# Six-axis handling robot, 50 kg, on a pedestal

## Who needs it and why
Machine builders want one robot arm to load machines and move castings, boxes and pallets. They fit it into their own cells, so mounting, tool face and connections must be predictable.

## Targets
- Payload 50 kg; reach 2,061 mm from the swivel axis to the wrist centre.
- Wrist load moments: 216 N m about roll and bend, 147 N m about the flange axis.
- Speeds of at least 160°/s on the three main axes, 220°/s on roll and bend, 320°/s at the flange.
- Swivel through at least 320°; wrist bend of at least 110° each way.
- Repeatability 0.05 mm, approached from one side.
- Shoulder axis 700 to 950 mm above the floor.
- At most 750 kg with its pedestal.
- Floor fixing within a 700 mm square; connectors may overhang it.

## Must fit
- Tools to ISO 9409-1-80-6-M8.
- Our separate control cabinet: six three-phase 200 V servo amplifiers, whose DC link reaches 390 V in braking, and 24 V outputs.
- Builders with their own frame take the arm without the pedestal.
- One air line and at least 20 signal wires for the user, available at the elbow.

## Duty and surroundings
- Multi-shift work at 0 to 45 °C.
- Coolant and chips at the wrist (IP67); splashing water and dust on the body.
- Safety to ISO 10218-1: no axis drops when power fails, and the main axes cannot run past their range if control fails.
- Position is kept with the supply off.
- A motor can be changed on site without dismantling the arm.

## Business
- 1,500 a year.
- Mid-priced: cost matters, but not ahead of uptime.

**Design reasoning**

## What 50 kg at full stretch asks

The wrist moment places the load: 216 / (50 × 9.81) = 0.44 m from the bend axis, or 265 mm beyond a flange that stands 175 mm out. The worst static case is the whole arm level. The lower arm and the shoulder's stop pin are checked with the drive at its peak, 2.5 times rated torque.

1. **Proportions.** The shoulder stands 145 mm ahead of the swivel axis, the lower arm is 870 mm, and the forearm runs 1,025 mm from a point 210 mm above the elbow: 145 + 870 + √(1,025² + 210²) = 2,061 mm. With the shoulder on the swivel axis, the links would be 145 mm longer and the payload alone would add 50 × 9.81 × 0.145 = 71 N m to the shoulder.

2. **No balancer.** I estimate 2,690 N m at the shoulder with the load at the flange, and 130 N m more with its centre 265 mm further out. A 24 N m motor through 145:1 gives 24 × 145 × 0.85 = 2,958 N m. A spring balancer on a 150 mm lever would have to pull 19 kN, and would fill the space behind the shoulder. The price is a shoulder drive at 95% of its rating.

3. **Wrist motors at the elbow.** Two 6.5 kg motors at the wrist would sit about 1 m further out and add 13 × 9.81 × 1 = 128 N m. That takes nearly all the 138 N m left at the shoulder. So three motors sit on the back of the elbow casing, and two of them drive through the forearm.

4. **Hollow swivel.** A motor on the swivel axis would force the cables to wind round the outside of the base. Mine stands beside the axis and drives a centre gear. A tube of 58 mm bore carries the 32 mm cable trunk through the reducer.

## Getting three drives onto one roll axis

5. **Three unequal gear pairs.** All have 105 mm centres at module 1.5: 84/56, 89/51 and 94/46 teeth. The bend and roll pinions each pass the wheel before their own with 0.75 mm to spare. Three equal 84/56 pairs would clash by 3 mm.

6. **Two concentric shafts.** The bend drive is a 32 × 24 mm tube, with the 16 mm twist shaft inside it. The twist shaft is 877 mm long and whirls at about 2,500 rpm if taken as pinned at its ends. A 31:1 flange reducer turns it at 60 × 31 = 1,860 rpm; the bend reducer's 47:1 would need 2,820 rpm. Both shafts are C45 steel in an aluminium forearm, which outgrows the twist shaft by 877 × 11×10⁻⁶ × 45 = 0.4 mm over 45 °C, so their rear splines slide.

7. **Fork wrist.** The bend reducer fills one cheek. Three spur gears in the other carry the twist drive forward. Flats on the forearm's neck let the fork bend 125° each way.

## Structure and stops

8. **Iron to the elbow, aluminium beyond.** A kilogram at mid-forearm costs the shoulder about 14 N m. Base, turning head and lower arm are ductile iron; elbow casing, forearm and fork are A356.
   - The lower arm's slimmest part is about 190 × 102 mm with 11 mm walls. Taken as a plain box, it sees 7,395 N m / 281 cm³ = 26 MPa at peak torque, against some 110 MPa for notched ductile iron in fatigue, so strength does not set its size.
   - The forearm tube is 102 mm across with a wall of about 7.4 mm. At rest, load and wrist give 520 N m / 48.5 cm³ = 11 MPa.

9. **Pedestal.** A welded S235 column, 290 mm high in all, puts the shoulder at 830 mm. Eight anchors hold its 596 mm floor plate. Eight M20 screws hold the arm and two pins locate it, here or on a builder's frame.

10. **Stops that bend.** I give the swivel a full turn, so its stops must lie more than a turn apart: its dog meets a lever that swings over, at 184° each way. Pins of 42CrMo4 stop shoulder and elbow. At peak torque, with the weight of the level arm added, the 40 mm shoulder pin takes (7,395 + 2,820) / 0.236 = 43 kN on a 67 mm lever, about 460 MPa against the 650 MPa yield of bar over 40 mm. A full-speed overrun bends a pin or the lever, which is then replaced.

## Torque, axis by axis

"Gives" is motor torque × ratio × 0.85.

- **Swivel:** no gravity load. Peak 4,355 N m on an estimated 570 kg m² reaches 180°/s in about 0.4 s, if that torque holds to full speed.
- **Shoulder:** needs 2,820 N m, gives 2,958.
- **Elbow:** the load takes 50 × 9.81 × 1.486 = 729 N m; I allow 460 for the links. Gives 1,306.
- **Roll:** needs 216, gives 385.
- **Bend:** needs 216, gives 376.
- **Flange:** needs 147, gives 213.

The reducers' own bearings carry the joints; the bend joint also has a ball bearing on its other side. The swivel's sees about 3,250 N m of static tilt. The supplier must confirm these moments and the peak torques.

## Cables, water and grease

- The trunk lies in a 1.2 m loop on an acetal sheet in the base, then runs up the outside of the arm in a cloth sleeve. No cable runs along the forearm, so roll is free to turn 360° each way.
- Power contacts are rated 500 V or more, 1.28 times the 390 V link.
- Each motor has a 24 V brake that holds when unpowered, and an absolute encoder backed by batteries in the base.
- The swivel pinion's seal runs on an 80 mm land at 3,305 rpm, or 13.8 m/s, so the input gears' seals are FKM.
- O-rings, lip seals and liquid gasket close the gear rooms.

## Making 1,500 a year

- **Six large castings:** sand-cast round cores, which suits the volume and the hollow shapes. They need draft of 1° or more and 3 mm of stock on machined faces. Shoulder and elbow motor pilots are bored from the same side as the reducer pilots, to keep them in line.
- **Gears:** 16MnCr5, turned, cut and case-hardened. Bearing seats and keyed bores are ground afterwards, teeth are not, so teeth are cut thinner. This saves an operation and costs backlash.
- **Round metal parts:** turned, but for the two long shafts, which are hobbed and ground from bright stock. **Brackets and guards:** laser-cut and bent, mostly from 5 mm steel.
- **Bought:** six servo motors, six cycloidal reducers, bearings, seals, connectors.

## Assembly and service

1. Weld the pedestal, then face its top.
2. Build base, swivel reducer, centre gear and head; bolt them down and add the motor.
3. Fit the shoulder reducer and motor, then the lower arm.
4. Fit the elbow casing with its reducer and motor.
5. Add the roll unit, then the forearm and wrist, built as one on the bench.
6. Fit the wrist motors, lay the harness, close the connector panel.
7. Fill with grease and set the zeros with gauge pins.

Each motor withdraws with its gear. The arm must be propped first, since the brake leaves with the motor. For the shoulder or elbow motor, it is stretched forward and hung from a hoist by a sling round the forearm, 0.75 m from the elbow. The sling carries 2,820 / (0.87 + 0.75) = 1,741 N for the shoulder, or 1,189 / 0.75 = 1,585 N for the elbow. For a wrist motor, the tool must come off first, or it would swing down.

## Check against the brief

- **Payload and wrist moments:** to be tested. At the wrist the motors' rated torque is enough, by 213 / 147 = 1.45 or more. The 5% to spare at the shoulder and 9% at the elbow rest on estimated links, whose masses must be summed before release; the reducers' ratings are still to be confirmed.
- **Reach:** met, 2,061 mm.
- **Speeds:** to be tested. The ratios give 180, 178, 178, 250, 250 and 360°/s. The shoulder motor turns at 4,302 of its 4,500 rpm. Rated torque holds only to about 1,500 rpm, and lifting the full load at full stretch and full speed would take 2,820 × 3.11 / 0.85 = 10 kW from this 3.7 kW motor. Before release, its maker must confirm 24 × 2,820 / 2,958 = 23 N m at 3,867 rpm, which is 160°/s, for as long as a lift lasts. The same goes for the elbow's 2 kW motor, with 12.7 × 1,189 / 1,306 = 11.6 N m at 121 × 160 / 6 = 3,227 rpm. Otherwise the axis that falls short needs a stronger motor, at a cost in mass and amplifier size.
- **Swivel and bend:** met, 360° in all for the swivel (320° asked) and 125° each way for the bend (110° asked).
- **Repeatability:** to be tested. Play before the flange reducer leaves about 1.2 mrad, or 0.05 mm at the tool's bolt circle, when direction reverses. The swivel's gears leave (0.20 / 45 + 0.24 / 98) / 41.6 = 0.17 mrad, or 0.34 mm at full reach; the test must show that a one-sided approach takes this up.
- **Shoulder height:** met, 830 mm, within 700 to 950.
- **Mass:** not shown. My estimate of 680 kg is 9% under the 750 allowed, but the pedestal's plates and column come to about 118 kg where I allowed 110. All pieces must be summed.
- **Floor fixing:** met, 596 mm square, within 700.
- **Tool face, cabinet, own frame:** met, by six M8 on 80 mm round a 50 mm pilot, six 200 V motors with 24 V brakes, and the base's own holes for screws and pins.
- **User services:** met, one air line and 23 wires with earth.
- **Temperature and multi-shift life:** to be tested. The harness loops at swivel, shoulder and elbow bend more tightly than I would like. Their radii must be checked against the cable makers' limits, and the loops lengthened where they fall short. Gear and bearing lives, and the motors' torque at 45 °C, are also to be worked out.
- **Wrist IP67, body splash:** to be tested.
- **Body dust:** to be tested. The base drains through a 12 mm hole in the acetal sheet, which would let dust in if it were open, so a brass plug with a sintered bronze filter fills it. The drain arch under the front edge is 5 mm high and the sheet's seat lies at 8 mm, so the arch ends 8 − 5 = 3 mm below the seat, which runs unbroken round the sheet. A 10 mm arch would leave a slot of 10 − 8 = 2 mm over the sheet. A dust test must still prove the plug and the sheet's dry joint. All water leaves by the plug, so it must also be shown to drain when fouled with the cable trunk's grease.
- **ISO 10218-1:** to be tested. Brakes and stops are provided, but the brakes' holding torque (2,820 / 145 = 19 N m at the shoulder motor) and an overrun are still to be proved. The wrist axes have no mechanical stops.
- **Position with supply off:** kept by three 4 Ah battery packs. For how long is not shown, and needs the encoders' standby current.
- **Motor change:** met, with the arm slung or the tool taken off; after a change, the new encoder's zero is set with the gauge pins. Refitting any reducer means setting its axis's zero again, as no pin clocks its case.
- **Cost:** not costed.

design.py (build123d, millimetres) builds the pieces and their assembly, and ends with product, the parts list, where each made piece names the folder of its shop programs. Part 1 of 5:

FILE: design.py
"""Six-axis handling robot, 50 kg payload and 2061 mm reach, on a welded pedestal.

The axes are S (swivel), L (shoulder), U (elbow), R (roll), B (bend) and T (twist).
Each link is drawn in its own frame: x forward, y to the robot's left, z up.
"""
import functools
import math
from bisect import bisect
from collections import defaultdict
from contextlib import contextmanager
from itertools import accumulate
from types import SimpleNamespace as Sizes

from build123d import *


# ---------------------------------------------------------------- axes
SHOULDER_X, SHOULDER_Z, LOWER_ARM, ELBOW_RISE, FOREARM, WRIST = 145, 540, 870, 210, 1025, 175
POSE = dict(S=1, L=-52.5, U=-25.2, R=10, B=-78, T=0)
TRAVEL = dict(S=(-180, 180), L=(-90, 135), U=(-80, 206), R=(-360, 360), B=(-125, 125), T=(-360, 360))
SPEED = dict(S=180, L=178, U=178, R=250, B=250, T=360)

# ---------------------------------------------------------------- fits and fasteners
STOCK = 3  # on the machined faces of castings
DRAFT, LEAST_DRAFT = 1.5, 1
LEAN = math.tan(math.radians(LEAST_DRAFT))
SLIP, PRESS, SEAT = 0.04, 0.02, 0.01  # on the shaft's diameter: sliding, pressed, under a bearing
SPIGOT, SHRINK, DRIVEN = 0.1, 0.03, 0.2  # a large spigot in a casting, a bearing in warmed aluminium, a cup plug in its bore
PILOT = 0.06  # play of a reducer's ground pilot in its H7 bore
LEAD = 0.5  # lead-in chamfer
SHIM = 0.5  # picked from 0.3 to 0.7: behind a bevel gear it sets the backlash, and a second one takes up its shaft's end play
ZERO_PIN, WRIST_PIN = 6, 4  # reamed holes on both sides of each joint, for the gauge pins that set the encoder's zero
PITCH = {3: 0.5, 4: 0.7, 5: 0.8, 6: 1, 8: 1.25, 10: 1.5, 12: 1.75, 16: 2, 20: 2.5}
CLEAR = {3: 3.4, 4: 4.5, 5: 5.5, 6: 6.6, 8: 9, 10: 11, 12: 13.5, 16: 17.5, 20: 22}
HEAD = {3: 5.5, 4: 7, 5: 8.5, 6: 10, 8: 13, 10: 16, 12: 18, 16: 24, 20: 30}
SOCKET = {3: 2.5, 4: 3, 5: 4, 6: 5, 8: 6, 10: 8, 12: 10, 16: 14, 20: 17}
SINK = {6: 11, 8: 14, 10: 18, 16: 26}
KEYS = {5: Sizes(high=5, long=14, sunk=3), 6: Sizes(high=6, long=20, sunk=3.5), 10: Sizes(high=8, long=32, sunk=5)}  # DIN 6885 A
DOWELS = {5: 14, 8: 20, 12: 40}  # ISO 2338 m6, and their lengths
DIAMOND_LANDS = {5: 1, 8: 1.6, 12: 1.6}  # width of the two lands that are left on a diamond pin's head
DIAMOND_SHANKS = {5: 6, 8: 10, 12: 14}  # a size over the head, so that the piece it locates holds the pin in
DIAMOND_PLAYS = {5: SLIP, 8: SLIP, 12: 0.1}  # of the head in its hole
PLUG_D, PLUG_PITCH, PLUG_LONG = 10, 1, 8  # DIN 906 grease plugs
BEARINGS = {"6002": (15, 32, 9), "6302": (15, 42, 13), "6310": (50, 110, 27), "6804": (20, 32, 7), "6805": (25, 37, 7), "6808": (40, 52, 7), "6813": (65, 85, 10),
            "6816": (80, 100, 10), "6901": (12, 24, 6), "6905": (25, 42, 9), "6912": (60, 85, 13), "3808": (40, 52, 10)}
CLOSED_BEARINGS = {"6310": "-2Z", "6804": "-2RS", "6805": "-2RS", "6808": "-2RS", "3808": "-2RS"}  # greased for life; the others are open and lie in the gear grease
STOCK_BEARINGS, DOUBLE_ROW_BEARINGS = ("6002", "6901"), ("3808",)
SNAP_RINGS = {"SW 20": (19.4, 22.4, 1.2), "SW 40": (39.2, 43.8, 1.5), "SB 24": (21.5, 24.5, 1), "SB 32": (29.6, 32.6, 1.2)}  # bore, outside and thickness as fitted
# Stop pins of shoulder and elbow: diameter, y of the socket's mouth and floor, y of both ends of the polyurethane sleeve, and its outside.
# They stay elastic under the drive's peak torque. An overrun at full speed and load (2000 J and 500 J) bends them by 14 and 9 degrees, and they are changed.
STOPS = dict(L=Sizes(d=40, socket=(-130, -195), sleeve=(-89, -44), buffer=60), U=Sizes(d=30, socket=(-132, -62), sleeve=(-165, -205), buffer=48))
SEALS = {"S": (80, 100, 10), "L": (50, 72, 10), "U": (35, 55, 8), "B": (60, 85, 7),
         "B pinion": (40, 47, 4), "T pinion": (22, 32, 7), "B tube": (32, 52, 7), "T shaft": (16, 25, 7)}  # the last four keep the forearm dry
SEAL_DEPTH, MOTOR_WALL = 8, dict(L=23, U=19)  # from the shoulder's or elbow's motor flange to its lip seal, and to the inside of the wall
SIDES = (1, -1)

# ---------------------------------------------------------------- pedestal
FLOOR, FLOOR_T, TOP, TOP_T, PEDESTAL = 596, 25, 464, 23, 290
TOP_MIDDLE, TOP_CLAMPS = 232, [(sx * 96, sy * 96) for sx in SIDES for sy in SIDES]  # under the base's hollow
COLUMN, COLUMN_T, COLUMN_R = 444, 8, 16
COLUMN_H = PEDESTAL - FLOOR_T - TOP_T
ANCHORS = [(sx * 258, sy * y) for sx in SIDES for sy in SIDES for y in (160, 258)]
JACKS = [(sx * 258, sy * 208) for sx in SIDES for sy in SIDES]
HATCH, HATCH_T, HATCH_SCREWS, HATCH_LEVELS = (240, 80), 2, 216, (47, 192)
COLUMN_THREADS = [(214, 83), (121, 70)]  # for a cable clip and an earth strap: height, and distance from the wall's middle
WINDOW = (190, 56)  # fork-lift pockets behind the covers

# ---------------------------------------------------------------- base
FOOT, FOOT_T, BOLT_SEAT, BASE_PARTING, BASE_TOP = 455, 30, 28, 12, 181
BASE_BOLTS = [(sx * x, sy * y) for sx in SIDES for sy in SIDES for x, y in ((200, 160), (115, 195))]
BASE_DOWELS = [(195, -195), (195, 195)]
BOX_BACK, BOX_FRONT, BOX_W, BOX_TOP = -378, -230, 280, 220
PANEL_Z, PANEL_T = 116, 4
PANEL_SCREWS = [(y, s * 92) for y in (-126, -42, 42, 126) for s in SIDES]
BOX_WALL = BOX_FRONT - 14
ANCHOR_Z, ANCHOR_SCREWS = 166, 80  # harness anchor on that wall, facing the panel
TRUNK_CLAMP, TRUNK_TURN = (-198, -12, 104), -35  # its clamp aims the trunk along the swivel loop
GLIDE, GLIDE_T, GLIDE_Z, GLIDE_SCREWS = 388, 4, 8, (5, 183, (45, 135, 225, 315))  # the floor on which that loop slides
DRAIN, DRAIN_RIM = 12, (18, 1.5)  # the filtered plug in its middle
GASKET, SQUEEZED = 2, 1.6  # under the panel and the battery cover
LEVER_AT, LEVER_Z, LEVER, LEVER_SWING = (-290, 0), 238, (125, 30, 20), 28  # the swivel's stop lever swings over, and stops S at 184 degrees each way
LEVER_CHEEKS = (74, 126)  # to each side, where the cheeks that catch it begin to slope, and where they meet the box's roof
PIVOT, PIVOT_PLAY = Sizes(d=20, long=25, thread=16, threaded=22, head=(30, 14)), 0.3  # ISO 7379
SITE_EARTH = (-191, -197)
EARTH_X, EARTH_AT, EARTH_LUG = BOX_BACK + 22, (96, 52), 1  # earth screw in the connector box

# ---------------------------------------------------------------- bought drives
MOTORS = dict(
    swivel=Sizes(square=180, corner=222, pilot=114.3, circle=200, screw=12, flange=18, stator=135, brake=185, encoder=222,
                 shaft=35, reach=45, key=10, end=8, watts=2900, torque=18.6, amps=25, kg=19),
    shoulder=Sizes(square=180, corner=222, pilot=114.3, circle=200, screw=12, flange=18, stator=140, brake=185, encoder=222,
                   shaft=35, reach=45, key=10, end=8, watts=3700, torque=24, amps=36, kg=22),
    elbow=Sizes(square=130, corner=164, pilot=110, circle=145, screw=8, flange=12, stator=110, brake=152, encoder=184,
                shaft=22, reach=38, key=6, end=6, watts=2000, torque=12.7, amps=18, kg=11),
    wrist=Sizes(square=100, corner=130, pilot=95, circle=115, screw=6, flange=10, stator=125, brake=168, encoder=198,
                shaft=16, reach=40, key=5, end=5, watts=850, torque=5.4, amps=7.5, kg=6.5))
SHAFT_COLLAR = 4  # a motor shaft's shoulder stands this far from its flange


def spaced(count, first=0):
    return [first + 360 * k / count for k in range(count)]


def clusters(count, first, *offsets):
    return [a + o for a in spaced(count, first) for o in offsets]


# (diameter, length) from the case's mounting face, toward the output, but the pilot's away from it; screws as (size, radius, angles)
REDUCERS = dict(
    S=Sizes(flange=(347, 31), pilot=(284, 20), body=(292, 75), output=(270, 85), back=-25, bore=72, ball=12, cord=3, pins=52,
            case=(12, 158, spaced(16, 11.25)), carrier=[(12, 116, clusters(3, 70, -27, -9, 9, 27))]),
    L=Sizes(flange=(325, 27), pilot=(284, 34), body=(280, 72), output=(245, 85), back=-10, bore=44, ball=16, cord=3, pins=48,
            case=(12, 152, spaced(16, 11.25)), carrier=[(16, 88, clusters(3, 90, -10, 10)), (10, 108, clusters(3, 90, -33, -22, 22, 33))]),
    U=Sizes(flange=(250, 20), pilot=(200, 33), body=(204, 50), output=(182, 58), back=-32, bore=32, ball=12, cord=3, pins=40,
            case=(12, 114, spaced(12, 15)), carrier=[(10, 72, clusters(3, 30, -24, -8, 8, 24)), (10, 52, clusters(3, 30, -11, 11))]),
    R=Sizes(flange=(176, 14), pilot=(140, 6), body=(152, 56), output=(140, 63), back=4, bore=51, ball=6, cord=2, pins=42,
            case=(6, 82, spaced(16, 11.25)), carrier=[(8, 63, clusters(4, 0, -16, 0, 16))]),
    B=Sizes(flange=(146, 13), pilot=(80, 5), body=(121, 48), output=(108, 52), back=4, bore=19, ball=6, cord=2, pins=48,
            case=(6, 66.5, spaced(12, 15)), carrier=[(8, 45, spaced(16))]),
    T=Sizes(flange=(138, 10), pilot=(92, 5), body=(112, 32), output=(92, 37), back=3, bore=19, ball=6, cord=2, pins=32,
            case=(6, 62.5, clusters(4, 45, -14, 0, 14)), carrier=[(6, 37, [a + o for a in (30, 150, 210, 330) for o in (-10, 10)])]))
# First stage of the three large reducers: module, teeth of the sun and of the crank gears, where these lie, first crank's angle
STAGES = dict(S=Sizes(module=2, sun=45, crank=36, level=(53, 67), first=130),
              L=Sizes(module=2, sun=18, crank=54, level=(-26, -12), first=30),
              U=Sizes(module=1.5, sun=18, crank=54, level=(-46, -34), first=90))
BACKLASH = dict(spur=0.12, sun=0.16, crank=0.04, cheek=0.07, bevel=0.075)
REDUCER_DENSITY = 0.0074  # g/mm3: steel, less the grease between the rollers

# ---------------------------------------------------------------- turning head
HEAD_UNDER, PLATE_TOP, DECK, TUBE_TOP, HEAD_R = 262, 288, 322, 340, 228
S_FACE = BASE_TOP + REDUCERS["S"].output[1]
FORK_PAD_X, FORK_PAD_Y, FORK_PAD = 106, 234, (34, 60)
S_WHEEL, S_PINION, S_WHEEL_Z = 98, 37, (280, 298)
S_MOTOR_R, S_MOTOR_Z = STAGES["S"].module * (S_WHEEL + S_PINION) / 2, 430
CENTRE_BEARINGS = (216, 304)
CENTRE_PLAY, PINION_FLOAT = 0.5, 1  # end play of the centre gear, and room under the pinion's bearing, whose level the motor's shaft sets
TUBE_D, TUBE_BORE, TUBE_FLANGE, TUBE_SCREWS = 68, 58, (110, 8), (6, 46, spaced(4, 45))
RING_R, RING_FACE, L_SEAT, L_MOTOR_Y, L_MOTOR_TURN = 180, -85, -58, 36, -12
SHOULDER = (SHOULDER_X, SHOULDER_Z)
S_DOG, S_ZERO = (200, 0), (-245, 24)
L_STOP, L_LEDGE_X, L_LEDGE_Z = (0, 236), 274, 500  # the arm's stop pin meets the head's ledges at 138 and -93 degrees
ARM_PAD_X = -124  # face of the accessory pad on the arm's back
STOP_BOSS, STOP_RELIEF, BULKHEAD = 80, 58, 16  # round that pin in the arm, the room in which it bends, and the wall that braces it
L_ZERO = (200, 110)  # radius, and angle on the arm; the holes line up with the arm level, at -90 degrees
TRAY_Z, TRAY_SCREWS = 350, [(-150, -125), (-95, -125)]

# ---------------------------------------------------------------- lower arm
HUB_R, HUB_IN, HUB_OUT, CUP_R, CUP_FLOOR = 170, -101, -214, 134, -183
ELBOW_HUB_R, ELBOW_HUB_IN, ELBOW_HUB_OUT = 118, -126, -182
ARM_WALL = 11
U_ZERO_BOSS = 16  # round the elbow's zeroing hole; slim enough for that wall to feed it
# along the arm, outer face, inner face, half width, fullness
ARM_ROWS = [(20, -244, -110, 152, 5), (70, -245, -106, 153, 5), (160, -245, -104, 127, 5), (250, -244, -105, 104, 5),
            (330, -245, -114, 98, 5), (405, -257, -142, 96, 5), (480, -272, -168, 95, 5), (600, -274, -172, 95, 5),
            (700, -274, -170, 97, 5), (775, -272, -150, 102, 5), (865, -268, -132, 108, 5)]
ARM_PADS = [(-249, 266), (-279, 540)]  # under the harness brackets
ARM_PAD_SCREWS = 44
CORE_HOLES = [(-245, 205), (-274, 600)]
CORE_PLUG = 50

# ---------------------------------------------------------------- elbow casing
U_SEAT, U_MOTOR_Y, CASING_SIDE = -88, 20, 100
GEAR_BACK, GEAR_WALL, GEAR_FRONT, GEAR_R, GEAR_MOUTH = 118, 16, 210, 122, 196
ROLL_FLANGE, R_SEAT, ROLL_SCREWS = 18, 272, (8, 110, clusters(4, 45, -15, 0, 15))
ROLL_DOWEL = (ROLL_SCREWS[1], 0)
U_STOP, U_STOP_BOSS = (188, 98), 60  # the casing's stop pin meets the lower arm at -83 and 208 degrees
U_ZERO = 133  # under the elbow axis
WRIST_MODULE, WHEEL_W = 1.5, 12
WRIST_TEETH = dict(T=(84, 56), B=(89, 51), R=(94, 46))  # wheel and pinion; each pinion passes clear of the wheels before its own
WRIST_CENTRES = WRIST_MODULE * sum(WRIST_TEETH["T"]) / 2
WRIST_MOTORS = dict(T=0, B=180, R=90)  # round the roll axis, from the left side
WHEEL_X = dict(T=140, B=158, R=176)
ROLL = (0, ELBOW_RISE)
GUARD_Y, GUARD_EAR, GUARD_SCREWS = -132, 22, [(156, 131), (228, 110), (228, 136)]
TOP_GUARD_Z, TOP_GUARD_SCREWS = 279, [(146, -106), (170, -106)]
CHIN, CHIN_LEAN = (120, -28), 59  # lower edge and slope of the casing's front
MOTOR_GUARD_SCREWS = [(40, -30), (108, -30)]  # along that slope, and out from it

# ---------------------------------------------------------------- forearm and wrist, from the wrist centre
ROOT = R_SEAT + REDUCERS["R"].output[1] - FOREARM
ROOT_GRIP, TUBE_R, NECK_FLAT, KNUCKLE_R, KNUCKLE_W, KNUCKLE_FLANGE = 71, 51, 36, 52, 58, 12
FOREARM_PADS = (-405, -197)
CHEEK_IN, CHEEK_OUT, CHEEK_R, CHEEK_BORE, T_SEAT, SNOUT_R = 60, 100, 92, 149, 124, 74
GEAR_CHEEK = 91  # outer face of the left cheek
COVER_FACE, COVER_SCREWS = -130, (6, 83, spaced(12, 15))
BEVEL_MODULE, B_BEVEL, T_BEVEL = 2.5, Sizes(teeth=26, face=9, back=39), Sizes(teeth=18, face=8, back=27)  # mitre pairs
B_JOURNAL, T_JOURNAL, CROSS_JOURNAL = 42, 33, 35.5  # where the bearings begin behind each cone's apex
B_PINION_END, T_PINION_END, B_TUBE_START, T_SHAFT_START, T_SPLINE_END = 83, 68, 65, 21, 42
B_REAR_JOURNAL, T_REAR_JOURNAL, CARTRIDGE_END, CARTRIDGE_SCREW, CARTRIDGE_SCREW_Y = 60, 57, 68, 56, 45
PINION_SEALS, TUBE_LOCK, LOCK_FLAT, LOCK_PORT_Y = dict(B=57.5, T=52), 77, 19.4, 46  # backs of the pinions' seals; the bend tube's cross screw
SPLINE_MODULE, SPLINE_NECK = 0.8, (13, 4)  # involute splines of the long shafts
SPLINE_PLAY, TIP_PLAY = 0.06, 0.1  # on their flanks and across their tips, in hubs that are left as quenched
NOSE_RING = Sizes(bore=21, groove=22, inside=16.8)  # DIN 472 21x1
SPLINES = dict(B=Sizes(teeth=38, major=31.8, minor=29, neck=28.2), T=Sizes(teeth=18, major=15.8, minor=13, neck=12.2))
CHEEK_MODULE, CHEEK_TEETH, CHEEK_GEARS, POCKET_FLOOR = 1.25, 34, (75, 85), 66
IDLER_X = CHEEK_MODULE * CHEEK_TEETH
SIDE_SHAFT_X = 2 * IDLER_X
SPUR_HUB, SPACER = (70, 86), 8
SIDE_RING = CROSS_JOURNAL + 2 * BEARINGS["6002"][2] + SPACER
TRUNNION_SCREWS = (4, 37, spaced(8, 22.5))
LID_T, IDLER_FOOT = 8, 20
IDLER_W = 2 * BEARINGS["6901"][2] + SNAP_RINGS["SB 24"][2]
LID_SCREWS = [(-53, 0), (118, 0), *((x, s * z) for x, z in ((-27, 46), (28, 47), (88, 33)) for s in SIDES)]
LID_DOWELS = [(58, 39), (58, -39)]
CAP_D, CAP_X = 60, (36, 43)
OUTPUT_DOWELS = dict(R=(8, 63, 45), T=(5, 30, 0))  # size, radius and angle of the pins that clock forearm and tool flange
FLANGE_D, FLANGE_T, FLANGE_PILOT, FLANGE_CIRCLE = 100, 16, 50, 80  # ISO 9409-1-80-6-M8

# ---------------------------------------------------------------- harness
SLEEVE, BUNDLE, TRUNK, BRANCH = 48, 26, 32, 11  # across the loose cloth sleeve; and the wires as clamped: on the arm, in the base, to one motor
LINER_W, LINER_SQUEEZE = 32, 1  # the rubber that each saddle squeezes onto the wires
CLIP_REACH, CLIP_WALL = 17, 2.5
SHEET, SHIELD, SADDLE_T, SADDLE_W, SADDLE_SCREW = 5, 3, 2, 30, 5
SADDLE_EAR = 16  # from the harness to a saddle's screws
JOG, JOG_ANGLE = 22, 22  # step of the arm's brackets
ARM_CLAMPS = (195, 465)
TRAY_CLAMPS, TRAY_POST = [(-232, -140), (-130, -262)], (-125, -32, 420)
GUARD_LEAN, GUARD_PLATE, GUARD_SIDE = 56, -160, -332
GUARD_CLAMPS, TOP_GUARD_Y, TOP_GUARD_CLAMP = [(165, -105), (305, -235)], -138, (168, 350)
GUARD_THREADS = [(332, -266, 5), (258, -172, 4), (258, -157, 4)]  # for the user's cable ties
# connector panel, as (y, z) from its middle
SOCKETS = dict(encoder=Sizes(at=(96, 0), body=(34, 64), screws=(32, 83)), power=Sizes(at=(33, 0), body=(34, 111), screws=(32, 130)))
USER_D, USER_SCREWS, AIR_THREAD, AIR_BORE, AIR_NUT = 26, 30, 16, 8, 4
AIR_PORT = (16.662, 1.337)  # Rc 3/8, ISO 7-1
PANEL_USER, PANEL_AIR, GUARD_USER, GUARD_AIR = (-20, -8), (-20, -56), (78, 334), (112, 374)
BATTERY, BATTERY_AT, BATTERY_LID, BATTERY_SCREWS, STRAP_SCREWS = (15, 52, 30), (-85, -32), (84, 104), (30, 92), 66
BATTERY_WINDOW, PACKS_AT = (66, 80), (-5, 0)  # the packs lie to one side, which leaves 12 mm for their leads
BATTERY_PAD, PAD_GAP = (24, 40, 3), 2  # foam under the strap, squeezed onto the packs
BOARD, BOARD_T, BOARD_CORNER, BOARD_AT, BOARD_HOLES, POST = (84, 62), 1.6, 2, (-72, 44), (76, 54), 10


# ================================================================ modelling features
WAYS = {s + a: Vector(*(k * (a == b) for b in "XYZ")) for a in "XYZ" for s, k in (("+", 1), ("-", -1))}
FEATURES = []  # what has been cut into the piece in hand, for its machine programs


def piece(make):
    """Builds a piece once, and keeps the list of its machined features with it."""
    @functools.cache
    @functools.wraps(make)
    def built(*sizes):
        first = len(FEATURES)
        part = make(*sizes)
        part.features = FEATURES[first:]
        return part
    return built


def note(kind, **sizes):
    FEATURES.append(Sizes(kind=kind, **sizes))


def polar(radius, angle, centre=(0, 0)):
    return centre[0] + radius * math.cos(math.radians(angle)), centre[1] + radius * math.sin(math.radians(angle))


def bolt_circle(screws, centre=(0, 0)):
    return [polar(screws[1], a, centre) for a in screws[2]]


def spot(way, level, at=(0, 0)):
    """The point at a level along an axis; at is (y, z) for X, (x, z) for Y and (x, y) for Z."""
    place = list(at)
    place.insert("XYZ".index(way[-1]), level)
    return Vector(*place)


def facing(way, level=0, at=(0, 0), turn=0):
    """The plane there that looks along way, its x turned by an angle."""
    return Plane(spot(way, level, at), spot(way, 0, polar(1, turn)), WAYS[way])


def across(axis, level=0, at=(0, 0)):
    return facing({"X": "+X", "Y": "-Y", "Z": "+Z"}[axis], level, at)


def rectangle(wide, high, radius=0, centre=(0, 0)):
    return [(centre[0] + sx * wide / 2, centre[1] + sy * high / 2, radius) for sx, sy in ((-1, -1), (1, -1), (1, 1), (-1, 1))]


def swung(corners, angle, centre=(0, 0)):
    return [(*polar(math.hypot(c[0], c[1]), angle + math.degrees(math.atan2(c[1], c[0])), centre), *c[2:]) for c in corners]


def outline(corners):
    """A sketch through corners (u, v) or (u, v, radius)."""
    points = [c[:2] for c in corners]
    if sum(a[0] * b[1] - a[1] * b[0] for a, b in zip(points, points[1:] + points[:1])) < 0:
        points.reverse()
    with BuildSketch() as shape:
        Polygon(*points, align=None)
        for u, v, *radius in corners:
            if radius and radius[0]:
                fillet(shape.vertices().sort_by_distance((u, v, 0))[0], radius[0])
    return shape.sketch


def slab(corners, axis, start, end, mode=Mode.ADD, edge=0, taper=0):
    """Extrudes an outline along an axis; edge rounds both rims."""
    with BuildPart() as body:
        sketch = across(axis, start) * (outline(corners) if isinstance(corners, list) else corners)
        extrude(sketch, abs(end - start), dir=spot(axis, end - start).normalized(), taper=taper)
        if edge:
            ends = body.faces().sort_by(getattr(Axis, axis))
            fillet(ends[0].edges() + ends[-1].edges(), edge)
    add(body.part, mode=mode)


def drafted(corners, axis, start, parting, end, mode=Mode.ADD):
    """Extrudes an outline both ways from a parting, with the least draft."""
    with BuildPart() as body:
        for level in (start, end):
            slab(corners, axis, parting, level, taper=LEAST_DRAFT)
    add(body.part, mode=mode)


def parted(start, end, lean=LEAN, reach=150):
    """The section of a wall that thins by its draft both ways from a parting at z = 0; that of a gap leans the other way."""
    return [(start, 0), (start + lean * reach, -reach), (end - lean * reach, -reach), (end, 0), (end - lean * reach, reach), (start + lean * reach, reach)]


def spun(profile, axis="Z", at=(0, 0), mode=Mode.ADD):
    """Revolves a profile of (radius, level) or (radius, level, corner radius) about an axis."""
    along, out = WAYS["+" + axis], spot(axis, 0, polar(1, -90))
    revolve(Plane(spot(axis, 0, at), out, out.cross(along)) * outline(profile), Axis(spot(axis, 0, at), along), mode=mode)


def drum(d, axis, start, end, at=(0, 0), mode=Mode.ADD, bore=0, edge=0):
    spun([(bore / 2, start), (d / 2, start), (d / 2, end, edge), (bore / 2, end)], axis, at, mode)


def blend(body, radius):
    """Fillets the seam that the last feature made."""
    fillet(body.edges(Select.NEW), radius)


def cut_at(profile, way, level, places):
    with BuildPart() as cutter:
        spun(profile)
    add([facing(way, level, at) * cutter.part for at in places], mode=Mode.SUBTRACT)


def tapped(size, way, level, places, depth, through=0, pitch=None):
    """Threads in the face that looks along way; through: the length of a core hole that comes out."""
    pitch = pitch or PITCH[size]
    core = round(size - pitch + 0.01, 1)
    deep = through or depth + 3 * pitch
    tail = [(core / 2, -depth), (core / 2, -deep)] if deep > depth else []
    cut_at([(0, 0), (size / 2, 0), (size / 2, -depth), *tail, (0, -deep)], way, level, places)
    note("hole", way=way, level=level, places=places, d=core, depth=deep, through=bool(through), tap=size, pitch=pitch, thread=depth, ream=False)


def drilled(d, way, level, places, depth, through=True, ream=False):
    cut_at([(0, 0), (d / 2, 0), (d / 2, -depth), (0, -depth)], way, level, places)
    note("hole", way=way, level=level, places=places, d=d, depth=depth, through=through, tap=0, ream=ream)


def tapped_aslant(size, plane, places, depth):
    """Threads in a face that is square to no axis."""
    core, deep = size - PITCH[size], depth + 3 * PITCH[size]
    with BuildPart() as cutter:
        spun([(0, 0), (size / 2, 0), (size / 2, -depth), (core / 2, -depth), (core / 2, -deep), (0, -deep)])
    for at in places:
        add(plane * Pos(*at) * cutter.part, mode=Mode.SUBTRACT)
        note("slanted thread", at=tuple(plane.from_local_coords(at)), along=tuple(-plane.z_dir), size=size, thread=depth, depth=deep)


def bored(d, way, level, places, depth, was=0, lead=0, fine=False, rough=False, onward=0):
    """A flat-bottomed bore; was: the hole that is there before it; fine: a bearing seat or pilot, H7.
    A rough bore is finished from the other side, by the boring head of a fine one that runs onward through it."""
    mouth = [(d / 2 + lead, 0), (d / 2, -lead)] if lead else [(d / 2, 0)]
    cut_at([(0, 0), *mouth, (d / 2, -depth), (0, -depth)], way, level, places)
    note("bore", way=way, level=level, places=places, d=d, depth=depth, was=was, lead=lead, fine=fine, rough=rough, onward=onward)


def below(way, level, depth):
    return level - depth if way[0] == "+" else level + depth


def counterbored(size, way, level, places, sunk, depth):
    bored(SINK[size], way, level, places, sunk)
    drilled(CLEAR[size], way, below(way, level, sunk), places, depth - sunk)


def spot_faced(d, way, level, places, was=0, stock=STOCK + 1):
    bored(d, way, below(way, level, -stock), places, stock, was)


def pocket(corners, way, level, depth):
    slab(corners, way[1], level, below(way, level, depth), Mode.SUBTRACT)
    note("pocket", way=way, level=level, corners=corners, depth=depth)


def faced(corners, way, level, stock=STOCK + 1):
    pocket(corners, way, below(way, level, -stock), stock)


def grease_port(way, level, at, length):
    tapped(PLUG_D, way, level, [at], min(PLUG_LONG + 2, length), length, PLUG_PITCH)


def turned(outside, inside=(), ground=()):
    """A lathe piece about Z from steps (diameter, from, to), or (diameter, from, to, end diameter) for a cone.
    Outside corners get a lead-in; ground lists the diameters that are finished after hardening."""
    def side(steps):
        return [p for d, a, b, *cone in steps for p in ((d / 2, a), ((cone or [d])[0] / 2, b))]
    ring = side(outside) + (side(inside) or [(0, outside[0][1]), (0, outside[-1][2])])[::-1]
    ring = [Vector(*p) for k, p in enumerate(ring) if p != ring[k - 1]]
    profile = []
    for before, here, after in zip(ring[-1:] + ring, ring, ring[1:] + ring[:1]):
        come, go = here - before, after - here
        drilled_hole = here.X <= 7 and any(2 * here.X == step[0] for step in inside)
        if here.X and not drilled_hole and come.normalized().cross(go.normalized()).Z > 0.99 and min(come.length, go.length) > 2.5 * LEAD:
            profile += [here - come.normalized() * LEAD, here + go.normalized() * LEAD]
        else:
            profile.append(here)
    profile = [(round(p.X, 4), round(p.Y, 4)) for p in profile]
    spun(profile)
    note("turned", profile=profile, outside=outside, inside=inside, ground=ground)


def groove(d, root, start, wide):
    """A ring groove in a turned diameter d, down (or out) to the diameter root."""
    drum(max(d, root) + (d > root), "Z", start, start + wide, mode=Mode.SUBTRACT, bore=min(d, root) - (d < root))
    note("groove", d=d, root=root, start=start, wide=wide)


def keyway(width, bore, start, end, relief=0):
    """In a blind bore it is slotted, and its last stretch is a relief groove into which the tool runs out."""
    top = bore / 2 + KEYS[width].high - KEYS[width].sunk + 0.3
    if relief:
        groove(bore, math.ceil(math.hypot(2 * top, width) + 0.1), end - relief, relief)
    slab([(0, -width / 2), (top, -width / 2), (top, width / 2), (0, width / 2)], "Z", start, end, Mode.SUBTRACT)
    note("keyway", wide=width, top=top, start=start, end=end - relief / 2)


def keyseat(width, shaft, middle):
    key = KEYS[width]
    with BuildSketch(Plane.YZ.offset(shaft / 2 - key.sunk)) as slot:
        with Locations((0, middle)):
            SlotOverall(key.long, width, rotation=90)
    extrude(slot.sketch, key.high, mode=Mode.SUBTRACT)
    note("keyseat", way="+X", level=shaft / 2, places=[(0, middle)], wide=width, long=key.long, depth=key.sunk)


def half_tooth(module, count, radius, backlash):
    """Half the angle that an involute tooth of 20 degrees takes up at a radius, in degrees."""
    pitch, pressure = module * count / 2, math.radians(20)
    roll = math.acos(min(1, pitch * math.cos(pressure) / radius))
    return math.degrees((math.pi * module / 2 - backlash) / (2 * pitch) + math.tan(pressure) - pressure - math.tan(roll) + roll)


def tip(module, count):
    return module * (count + 2)


def teeth(module, count, start, end, backlash=BACKLASH["spur"]):
    """Cuts spur teeth into a blank about Z, one of them on +X."""
    pitch = module * count / 2
    root, top = pitch - 1.25 * module, pitch + 1.05 * module
    foot = max(root, pitch * math.cos(math.radians(20)))
    flank = [(r, half_tooth(module, count, r, backlash)) for r in (foot, (2 * foot + top) / 3, top)]
    with BuildSketch(Plane.XY.offset(start)) as gap:
        with BuildLine():
            sides = [[polar(r, a) for r, a in flank], [polar(r, 360 / count - a) for r, a in flank]]
            floor = [polar(root, flank[0][1]), polar(root, 360 / count - flank[0][1])] if root < foot else []
            for points in sides:
                ThreePointArc(*points)
            Polyline(sides[0][0], *floor, sides[1][0])
            Polyline(sides[0][2], polar(top + module, 180 / count), sides[1][2])
        make_face()
    extrude([Rot(Z=a) * gap.sketch.face() for a in spaced(count)], end - start, dir=(0, 0, 1), mode=Mode.SUBTRACT)
    note("teeth", module=module, count=count, start=start, end=end, backlash=backlash)


def splined(spline, start, end):
    """Broaches a hub's bore for a splined shaft, with one groove on +X."""
    radii = [(spline.minor - 0.2 + (spline.major - spline.minor + 0.2) * k / 3) / 2 for k in range(4)]
    flank = [(r, half_tooth(SPLINE_MODULE, spline.teeth, r, 0)) for r in radii]
    corners = [polar(r, a - s * half) for a in spaced(spline.teeth) for s in SIDES for r, half in flank[::s]]
    slab(corners, "Z", start, end, Mode.SUBTRACT)
    note("spline", corners=corners, start=start, end=end)


def on_cone(gear, height, share=1):
    """(radius, level) of a point at a height over a mitre gear's pitch cone; share 1 is the heel, 0 the apex."""
    pitch = BEVEL_MODULE * gear.teeth / 2
    return share * (pitch + height / math.sqrt(2)), share * (pitch - height / math.sqrt(2))


def toe(gear):
    return 1 - gear.face * math.sqrt(2) / (BEVEL_MODULE * gear.teeth)


def bevel_head(gear):
    """Turned steps of a mitre gear's blank, whose apex is the origin."""
    (small, front), (large, crown) = on_cone(gear, BEVEL_MODULE, toe(gear)), on_cone(gear, BEVEL_MODULE)
    return [(2 * small, front, crown, 2 * large), (2 * large, crown, gear.back, 2 * (large + crown - gear.back))]


def bevel_teeth(gear):
    count = gear.teeth * math.sqrt(2)
    pitch = BEVEL_MODULE * count / 2
    flank = []
    for height, root_fillet in ((-1.25, 1), (-1.17, 0.35), (-0.92, 0), (-0.65, 0), (-0.35, 0), (0, 0), (0.35, 0), (0.7, 0), (1.2, 0)):
        radius = pitch + height * BEVEL_MODULE
        out, side = polar(radius, 180 / count - half_tooth(BEVEL_MODULE, count, radius, BACKLASH["bevel"]))
        r, z = on_cone(gear, out - pitch)
        flank.append((r, side - root_fillet, z))
    section = [Vector(p) for p in flank] + [Vector(r, -side, z) for r, side, z in flank[::-1]]
    with BuildPart() as gap:
        loft([Face(Wire.make_polygon([p * share for p in section])) for share in (0.55, 1.25)], ruled=True)
    add([Rot(Z=a) * gap.part for a in spaced(gear.teeth, 180 / gear.teeth)], mode=Mode.SUBTRACT)
    note("bevel", gear=gear, flank=flank)


def panel(corners, holes=(), windows=(), flaps=(), threads=()):
    """A flat of a sheet piece: holes and threads as (u, v, size), windows as outlines."""
    return Sizes(corners=corners, holes=holes, windows=windows, flaps=flaps, threads=threads)


def flap(start, end, angle, leaf, radius=None):
    """A bend on the edge from start to end, with the leaf on its left. The leaf's u runs along the edge, its v away from the bend."""
    return Sizes(start=start, end=end, angle=angle, leaf=leaf, radius=radius)


def strip(wide, long, angle=0, leaf=None, radius=None, **cuts):
    """A plain leaf, with the next bend at its far edge."""
    corner = 0 if leaf else 3
    return panel([(0, 0), (wide, 0), (wide, long, corner), (0, long, corner)],
                 flaps=[flap((0, long), (wide, long), angle, leaf, radius)] if leaf else [], **cuts)


def folded(first, thick, plane=Plane.XY):
    """A sheet piece whose first flat lies on a plane; the inside radius is the thickness unless a bend gives its own."""
    def lay(flat, on):
        with BuildSketch() as face:
            add(outline(flat.corners))
            for u, v, d in (*flat.holes, *flat.threads):
                with Locations((u, v)):
                    Circle(d / 2, mode=Mode.SUBTRACT)
            for window in flat.windows:
                add(outline(window), mode=Mode.SUBTRACT)
        extrude(on * face.sketch, thick, dir=on.z_dir)
        for u, v, size in flat.threads:
            note("sheet thread", at=tuple(on.from_local_coords((u, v, 0))), along=tuple(on.z_dir), size=size)
        for bend in flat.flaps:
            start, end = on.from_local_coords(bend.start), on.from_local_coords(bend.end)
            edge, radius = Plane(start, end - start, on.z_dir), bend.radius or thick
            centre = thick + radius if bend.angle > 0 else -radius
            cut = Face(Wire.make_polygon([start, end, end + on.z_dir * thick, start + on.z_dir * thick]))
            revolve(cut, Axis(start + on.z_dir * centre, edge.x_dir * bend.angle), abs(bend.angle))
            lay(bend.leaf, Plane(edge.location * Pos(Z=centre) * Rot(X=bend.angle) * Pos(Z=-centre)))
    lay(first, plane)
    note("sheet", first=first, thick=thick, origin=tuple(plane.origin), x=tuple(plane.x_dir), up=tuple(plane.z_dir))


def arm_section(z, y0, y1, half_width, power):
    """A full oval across the lower arm; both halves lean in from the parting by twice the draft."""
    y, half, edges = (y0 + y1) / 2, (y1 - y0) / 2, []
    lean = math.tan(math.radians(2 * DRAFT)) * half_width
    turns = [k * math.pi / 400 for k in range(401)]
    rise = [abs(math.sin(t)) ** (2 / power) if 0 < k < 400 else 0 for k, t in enumerate(turns)]
    for wide in (half_width, -half_width):
        fine = [Vector(wide * r, y + (half - lean * r) * math.copysign(abs(math.cos(t)) ** (2 / power), math.cos(t)), z) for t, r in zip(turns, rise)]
        run = [0, *accumulate((b - a).length for a, b in zip(fine, fine[1:]))]
        spots = [(bisect(run, s := run[-1] * k / 16) - 1, s) for k in range(1, 16)]
        points = [fine[0], *(fine[i] + (fine[i + 1] - fine[i]) * ((s - run[i]) / (run[i + 1] - run[i])) for i, s in spots), fine[-1]]
        ways = [Vector(way * wide, -lean, 0).normalized() * (run[-1] / 16) for way in SIDES]
        edges.append(Edge.make_spline(points, ways, parameters=list(range(17)), scale=False))
    return Face(Wire(edges))


def even(rows, start, end, count):
    """Rows at even steps, on curves that pass through the given ones and never overshoot them."""
    rates = [[(v - u) / (b[0] - a[0]) for u, v in zip(a, b)] for a, b in zip(rows, rows[1:])]
    slopes = [rates[0], *([2 * p * q / (p + q) if p * q > 0 else 0 for p, q in zip(a, b)] for a, b in zip(rates, rates[1:])), rates[-1]]
    for i in range(count):
        z = start + (end - start) * i / (count - 1)
        k = min(bisect([r[0] for r in rows], z), len(rows) - 1) - 1
        step = rows[k + 1][0] - rows[k][0]
        t = (z - rows[k][0]) / step
        yield [(1 + 2 * t) * (1 - t) ** 2 * a + t * (1 - t) ** 2 * step * p + t * t * (3 - 2 * t) * b + t * t * (t - 1) * step * q
               for a, b, p, q in zip(rows[k], rows[k + 1], slopes[k], slopes[k + 1])]


def motor_outline(motor, grow=0):
    """A servo motor's square flange with its corners cut off."""
    half = motor.square / 2 + grow
    short = (motor.corner / 2 + grow) * math.sqrt(2) - half
    return [c for a in spaced(4) for c in swung([(half, -short, 5), (half, short, 5)], a)]


def motor_screws(motor, at=(0, 0), turn=0):
    return [polar(motor.circle / 2, a, at) for a in spaced(4, 45 + turn)]


# ================================================================ pedestal
@piece
def make_floor_plate():
    with BuildPart() as plate:
        folded(panel(rectangle(FLOOR, FLOOR, 8), holes=[(0, 0, 300), *((x, y, 26) for x, y in ANCHORS)]), FLOOR_T)  # middle hole
        tapped(16, "+Z", FLOOR_T, JACKS, FLOOR_T, FLOOR_T)
    return plate.part


COLUMN_FLAT = COLUMN - 2 * (COLUMN_R + COLUMN_T)
COLUMN_LIP = 45  # the two seams lie on the far sides


def column_wall(long, levels=(), leaf=None, spare=()):
    return panel(rectangle(COLUMN_H, long, 0, (COLUMN_H / 2, long / 2)),
                 windows=[rectangle(*WINDOW[::-1], 8, (z, long / 2)) for z in levels],
                 threads=[(z, (long + s * HATCH_SCREWS) / 2, 5) for z in levels for s in SIDES] + [(z, long / 2 + off, 6) for z, off in spare],
                 flaps=[flap((0, long), (COLUMN_H, long), 90, leaf, COLUMN_R)] if leaf else [])


@piece
def make_column_front():
    front = column_wall(COLUMN_FLAT, HATCH_LEVELS, column_wall(COLUMN_LIP), COLUMN_THREADS[1:])
    walls = column_wall(COLUMN_LIP, leaf=column_wall(COLUMN_FLAT, HATCH_LEVELS[:1], front, COLUMN_THREADS[:1]))
    with BuildPart() as column:
        folded(walls, COLUMN_T, Plane((-COLUMN / 2, COLUMN_LIP - COLUMN_FLAT / 2, 0), (0, 0, 1), (1, 0, 0)))
    return column.part


@piece
def make_column_back():
    walls = column_wall(COLUMN_FLAT - COLUMN_LIP, leaf=column_wall(COLUMN_FLAT - COLUMN_LIP))
    with BuildPart() as column:
        folded(walls, COLUMN_T, Plane((COLUMN_FLAT / 2 - COLUMN_LIP, COLUMN / 2, 0), (0, 0, 1), (0, -1, 0)))
    return column.part


@piece
def make_top_plate():
    with BuildPart() as plate:
        folded(panel(rectangle(TOP, TOP, 3), holes=[(0, 0, 40)]), FLOOR_T)  # drain under the harness loop
        for a in (0, 180, 90, 270):  # faced after welding, all but the middle, where it is clamped
            faced(swung(rectangle(TOP + 50, 140, 10, (0, TOP_MIDDLE / 2 + 70)), a), "+Z", TOP_T, FLOOR_T - TOP_T)
        drilled(CLEAR[8], "+Z", FLOOR_T, TOP_CLAMPS, FLOOR_T)
        tapped(20, "+Z", TOP_T, BASE_BOLTS, TOP_T, TOP_T)
        drilled(12, "+Z", TOP_T, BASE_DOWELS[:1], TOP_T, ream=True)
        drilled(DIAMOND_SHANKS[12], "+Z", TOP_T, BASE_DOWELS[1:], TOP_T, ream=True)
    return plate.part


@piece
def make_pedestal_cover():
    with BuildPart() as cover:
        folded(panel(rectangle(*HATCH, 5), holes=[(s * HATCH_SCREWS / 2, 0, CLEAR[5]) for s in SIDES]), HATCH_T)
    return cover.part


# ================================================================ base
def beside_lever(along, off, side):
    """A point beside the stop lever when it has swung to one side."""
    return swung([(along, side * (LEVER[1] / 2 + off))], side * LEVER_SWING, LEVER_AT)[0]


@functools.cache
def base_skin():
    half = FOOT / 2
    foot = [c for a in spaced(4) for c in swung([(half - 11, 92, 12), (half, 112, 12), (half, half, 58), (112, half, 12), (92, half - 11, 12)], a)]
    back = BOX_BACK - STOCK
    with BuildPart() as rib:
        slab([(150, 20), (218, 20), (197, BASE_TOP - 4, 14), (150, BASE_TOP - 4)], "Y", -20, 20)
        slab([(-17, 10), (17, 10), (13, BASE_TOP), (-13, BASE_TOP)], "X", 140, 230, Mode.INTERSECT)
        fillet([edge for k in (0, -1) for edge in rib.faces().sort_by(Axis.Y)[k].edges()], 9)
    with BuildPart() as box:
        slab([(-BOX_W / 2, BASE_PARTING), (BOX_W / 2, BASE_PARTING), (BOX_W / 2 - 4, BOX_TOP, 8), (4 - BOX_W / 2, BOX_TOP, 8)], "X", back, BOX_FRONT)
        slab([(BOX_FRONT, BASE_PARTING), (BOX_FRONT + 1, BOX_TOP + 1), (BOX_FRONT - 5, BOX_TOP + 1)], "Y", -BOX_W, BOX_W, Mode.SUBTRACT)
        slab([(-126, BASE_PARTING), (126, BASE_PARTING), (122, 172, 14), (-122, 172, 14)], "X", BOX_FRONT - 10, -110)
    with BuildPart() as cheeks:  # they catch the stop lever, and carry its blow out to the box's side walls
        (crest, end), top = LEVER_CHEEKS, LEVER_Z + 18
        for s in SIDES:
            slab([(*beside_lever(38, -STOCK - 1, s), 3), (*beside_lever(65, -STOCK - 1, s), 3), (-237.5, s * end, 6), (-280, s * end, 6)],
                 "Z", BOX_TOP - 2, top, taper=DRAFT)
        slope = [(end, BOX_TOP - 2), (crest, top)]
        slab(slope + [(-y, z) for y, z in slope[::-1]], "X", BOX_BACK, BOX_FRONT, Mode.INTERSECT)
    with BuildPart() as skin:
        slab(foot, "Z", BASE_PARTING, FOOT_T, taper=DRAFT)
        fillet(skin.faces().sort_by(Axis.Z)[-1].edges(), 3)
        extrude(skin.faces().sort_by(Axis.Z)[0], BASE_PARTING + STOCK, taper=DRAFT)
        spun([(0, 20), (202, 20), (202, FOOT_T), (186, FOOT_T, 12), (175, BASE_TOP + STOCK), (0, BASE_TOP + STOCK)])
        add([Rot(Z=a) * rib.part for a in spaced(4, 45)])
        blend(skin, 5)
        add(box.part)
        pad = [(LEVER_AT[0] - 26, 26, 12), (-274, 26), (-240, 46)]
        slab(pad + [(x, -y, *r) for x, y, *r in pad[::-1]], "Z", BOX_TOP - 2, LEVER_Z + STOCK, taper=DRAFT)
        add(cheeks.part)
    return skin.part


@functools.cache
def base_room():
    """The inside of the drum and of the connector box."""
    mouth = REDUCERS["S"].pilot[0] / 2 - STOCK
    with BuildPart() as neck:
        slab(rectangle(216, 132, 14, (0, 90)), "X", BOX_FRONT - 20, -140)
        drum(368, "Z", 0, BASE_TOP, mode=Mode.SUBTRACT)
        slab(rectangle(40, 240, 0, (-145, 0)), "Z", 0, BASE_TOP, Mode.SUBTRACT)
    with BuildPart() as room:
        spun([(0, -10), (172, -10), (162, 118, 20), (mouth, 146, 6), (mouth, BASE_TOP + 10), (0, BASE_TOP + 10)])
        slab(rectangle(150, 112, 20, (0, 80)), "X", BOX_FRONT - 20, -100)
        slab(rectangle(BOX_W - 26, 184, 14, (0, PANEL_Z)), "X", BOX_BACK + 20, BOX_WALL, edge=6)
        slab(rectangle(BOX_W - 44, 164, 14, (0, PANEL_Z)), "X", BOX_BACK - 10, BOX_BACK + 30)
        add(neck.part)
        slab(rectangle(51, 46, 8, (EARTH_AT[0] + 15.5, EARTH_AT[1] - 12)), "X", EARTH_X - STOCK, EARTH_X + 22, Mode.SUBTRACT)
        roof = GLIDE_Z - STOCK  # below the glide sheet's seat, which stays unbroken and keeps dust out
        slab([(-118, -10), (118, -10), (100, roof, 10), (-100, roof, 10)], "X", 100, FOOT / 2 + 10)  # drain arch under the front edge
    return room.part

@piece
def make_base():
    reducer = REDUCERS["S"]
    sunk = PIVOT.long - LEVER[2] - PIVOT_PLAY
    sweep = [(*beside_lever(along, 0, s), 10) for s in SIDES for along in (36, 90)[::s]]
    with BuildPart() as base:
        add(base_skin())
        add(base_room(), mode=Mode.SUBTRACT)
        faced(rectangle(FOOT + 10, FOOT + 10, 20), "-Z", 0)
        spot_faced(356, "+Z", BASE_TOP, [(0, 0)], was=reducer.pilot[0] - 2 * STOCK)
        bored(reducer.pilot[0], "+Z", BASE_TOP, [(0, 0)], 42, was=reducer.pilot[0] - 2 * STOCK, lead=1, fine=True)
        tapped(12, "+Z", BASE_TOP, bolt_circle(reducer.case), 23)
        spot_faced(40, "+Z", BOLT_SEAT, BASE_BOLTS)
        drilled(CLEAR[20], "+Z", BOLT_SEAT, BASE_BOLTS, BOLT_SEAT)
        drilled(12, "-Z", 0, BASE_DOWELS, FOOT_T, ream=True)
        bored(GLIDE + 6, "-Z", 0, [(0, 0)], GLIDE_Z, was=340)
        tapped(5, "-Z", GLIDE_Z, bolt_circle(GLIDE_SCREWS), 14)
        faced(rectangle(BOX_W + 12, 222, 10, (0, PANEL_Z)), "-X", BOX_BACK)
        tapped(6, "-X", BOX_BACK, [(y, PANEL_Z + z) for y, z in PANEL_SCREWS], 12)
        spot_faced(30, "-X", EARTH_X, [EARTH_AT])
        tapped(6, "-X", EARTH_X, [EARTH_AT], 12)
        tapped(6, "-X", BOX_WALL, [(TRUNK_CLAMP[1] + s * ANCHOR_SCREWS / 2, ANCHOR_Z) for s in SIDES], 11)
        spot_faced(22, "+Z", BOLT_SEAT, [SITE_EARTH])
        tapped(8, "+Z", BOLT_SEAT, [SITE_EARTH], 17)
        # swivel stop
        pocket([(LEVER_AT[0] - 32, sweep[0][1], 10), *sweep, (LEVER_AT[0] - 32, sweep[-1][1], 10)], "+Z", LEVER_Z + 19, 19)
        bored(PIVOT.d, "+Z", LEVER_Z, [LEVER_AT], sunk)
        tapped(PIVOT.thread, "+Z", LEVER_Z - sunk, [LEVER_AT], 26, 26)
        drilled(ZERO_PIN, "+Z", LEVER_Z, [S_ZERO], 12, through=False, ream=True)
    return base.part


@piece
def make_glide_sheet():
    """Closes the base from below and carries the harness loop; water drains by its middle."""
    with BuildPart() as sheet:
        folded(panel(rectangle(GLIDE, GLIDE, GLIDE / 2 - 4), holes=[(0, 0, DRAIN), *((*at, CLEAR[6]) for at in bolt_circle(GLIDE_SCREWS))]), GLIDE_T)
    return sheet.part


@piece
def make_stop_lever():
    """Its round nose reaches across the dog's path even when it lies on a cheek, so the dog always meets it on the flank."""
    long, wide, thick = LEVER
    side = [(-22, 22, 20), (14, 22, 20), (30, wide / 2, 20), (long, wide / 2, wide / 2 - 1)]
    with BuildPart() as lever:
        folded(panel(side + [(x, -y, r) for x, y, r in side[::-1]]), thick)
        drilled(PIVOT.d, "+Z", thick, [(0, 0)], thick, ream=True)
    return lever.part


# ================================================================ turning head
S_MOTOR_AT = polar(S_MOTOR_R, STAGES["S"].first)
S_INLET, S_INLET_Y, S_OUTLET, S_OUTLET_Y = (0, 21), 172, (-77, 360), 212  # grease enters low in the reducer and leaves over the pinion
L_PORT = (SHOULDER_X - 45, SHOULDER_Z + 108)


@functools.cache
def head_skin():
    under = HEAD_UNDER - STOCK
    with BuildSketch() as plate:
        Circle(HEAD_R)
        for s in SIDES:
            add(outline([(100, s * 60), (192, s * 60), (192, s * 194, 36), (100, s * 194)]))
        add(outline(rectangle(80, 70, 12, (-215, 0))))
    with BuildPart() as collar:  # shields the shoulder motor from below
        spun([(0, -20), (RING_R - 1, -20), (RING_R - 3, 103, 8), (0, 103)], "Y", SHOULDER)
        slab([(-20, SHOULDER_Z + 34), (110, SHOULDER_Z - 114), (110, 300), (-20, 300)], "X", 48, 340, Mode.INTERSECT)
    with BuildPart() as foot:  # sweeps up from the plate's rim, and blends into ring and collar
        slab([(44, -76, 14), (268, -76, 22), (268, 26, 90), (200, 94, 60), (44, 94, 14)], "Z", under, 470)
        spun([(0, under), (HEAD_R + 1, under), (HEAD_R + 1, 278, 30), (300, 345), (300, 470), (0, 470)], mode=Mode.INTERSECT)
        drum(2 * RING_R - 7, "Y", -120, 130, SHOULDER)
        blend(foot, 14)
        slab([(-84, under), (100, under), (100, 434), (70, 468), (-84, 468)], "X", 43, 340, Mode.INTERSECT)
    with BuildPart() as ring:
        spun([(0, RING_FACE - STOCK), (RING_R, RING_FACE - STOCK), (RING_R, 4, 14), (132, L_MOTOR_Y + STOCK), (0, L_MOTOR_Y + STOCK)], "Y", SHOULDER)
        add(collar.part)
    with BuildPart() as deck:
        slab([(-123, PLATE_TOP - 14), (180, PLATE_TOP - 14), (118, DECK, 40), (-121, DECK, 12)], "Y", -180, 180)
        slab([(-174, under), (174, under), (171, TUBE_TOP), (-171, TUBE_TOP)], "X", -200, 200, Mode.INTERSECT)
        fillet([edge for k in (0, -1) for edge in deck.faces().sort_by(Axis.Y)[k].edges()], 6)
    with BuildPart() as bar:  # ends in two fork-lift pads
        slab(rectangle(FORK_PAD[0] + 1, 2 * (FORK_PAD_Y + STOCK)), "Z", under, DECK + 2, taper=LEAST_DRAFT)
        fillet(bar.faces().sort_by(Axis.Z)[-1].edges().filter_by(Axis.Y), 4)
    with BuildPart() as skin:
        extrude(Pos(Z=under) * plate.sketch, PLATE_TOP - under, taper=DRAFT)
        fillet(skin.faces().sort_by(Axis.Z)[-1].edges(), 4)
        add(deck.part)
        blend(skin, 6)
        add([Pos(X=s * FORK_PAD_X) * bar.part for s in SIDES])
        spun([(0, PLATE_TOP), (132, PLATE_TOP), (116, TUBE_TOP + STOCK, 8), (0, TUBE_TOP + STOCK)])
        blend(skin, 3)
        slab(swung(motor_outline(MOTORS["swivel"], 4), STAGES["S"].first, S_MOTOR_AT), "Z", under, S_MOTOR_Z + STOCK, taper=LEAST_DRAFT)
        add(foot.part)
        fillet(skin.edges(Select.NEW).filter_by_position(Axis.Z, PLATE_TOP - 0.01, PLATE_TOP + 0.01), 8)
        add(ring.part)
        spun([(0, L_MOTOR_Y + STOCK), (134, L_MOTOR_Y + STOCK), (150, 120), (0, 120)], "Y", SHOULDER, Mode.SUBTRACT)
        slab([(146, 690), (146, 748, 8), (182, 748, 8), (196, 736, 6), (212, 744, 6), (236, 744, 8), (236, 670)], "Y", -28, -10, edge=2)  # lifting lug
        blend(skin, 5)
        for at in TRAY_SCREWS:
            spun([(0, PLATE_TOP), (18, PLATE_TOP), (14, TRAY_Z + STOCK), (0, TRAY_Z + STOCK)], "Z", at)
        slab([(236, 319, 6), (L_LEDGE_X, 355, 6), (L_LEDGE_X, 424, 6), (236, 424, 6)], "Y", -81, -44, edge=5)  # front stop of the lower arm
        slab([(-106, L_LEDGE_Z, 6), (-106, 482, 10), (45, 388), (45, L_LEDGE_Z)], "Y", RING_FACE + 1, -46, edge=3)  # its rear stop
        slab([(-70, 282), (-101, 282), (-80, 350, 6), (-70, 352)], "X", 168, 184, edge=4)  # rib on the ring's foot
    return skin.part


@functools.cache
def head_rooms():
    """The grease rooms of the swivel gears and of the shoulder reducer, and the pocket that lightens the ring's foot."""
    reducer, under, deck, top = REDUCERS["L"], HEAD_UNDER - STOCK, TUBE_TOP + STOCK, S_MOTOR_Z + STOCK
    flange, pilot = reducer.flange[0] / 2 + 1 - STOCK, reducer.pilot[0] / 2 - STOCK
    with BuildPart() as gear:
        spun([(0, under), (100, under), (100, CENTRE_BEARINGS[1] - STOCK, 4), (26, CENTRE_BEARINGS[1] - STOCK), (26, deck), (0, deck)])
    with BuildPart() as pinion:
        spun([(0, 274), (44, 274, 4), (44, 306), (76, 322, 10), (76, 378, 10), (45, 378), (45, top), (0, top)], "Z", S_MOTOR_AT)
    with BuildPart() as ring:
        spun([(0, RING_FACE - STOCK), (flange, RING_FACE - STOCK), (flange, L_SEAT - STOCK), (pilot, L_SEAT - STOCK), (pilot, 2, 6), (118, 10, 6), (54, 10),
              (54, L_MOTOR_Y + STOCK), (0, L_MOTOR_Y + STOCK)], "Y", SHOULDER)
        for at in motor_screws(MOTORS["shoulder"], SHOULDER, L_MOTOR_TURN):  # bosses keep the motor's screws out of the grease
            drum(30, "Y", 12, -4, at, Mode.SUBTRACT, edge=5)
    with BuildPart() as foot:
        slab([(66, 326, 10), (132, 326, 10), (132, 290, 10), (206, 290, 20), (244, 326, 20), (244, 392, 10), (150, 370, 90), (66, 382, 10)], "Y", -50, 110, edge=8)
    return Sizes(gear=gear.part, pinion=pinion.part, reducer=ring.part, foot=foot.part)


def motor_bore(axis, motor, face, at, stock):
    """The pilot of the shoulder's or elbow's motor goes through its wall, and is cut from the reducer's side with the reducer's pilot."""
    inside, cored = face - MOTOR_WALL[axis], math.floor(motor.pilot) - 2 * STOCK
    spot_faced(math.floor(motor.pilot) + 14, "-Y", inside, [at], was=cored, stock=stock)
    bored(motor.pilot, "-Y", inside, [at], MOTOR_WALL[axis] + STOCK + 1, was=cored, lead=LEAD, fine=True)
    cut_at([(0, 0), (motor.pilot / 2 + LEAD, 0), (motor.pilot / 2 - LEAD, -2 * LEAD), (0, -2 * LEAD)], "+Y", face, [at])
    note("mouth", way="+Y", level=face, places=[at], d=motor.pilot, lead=LEAD)
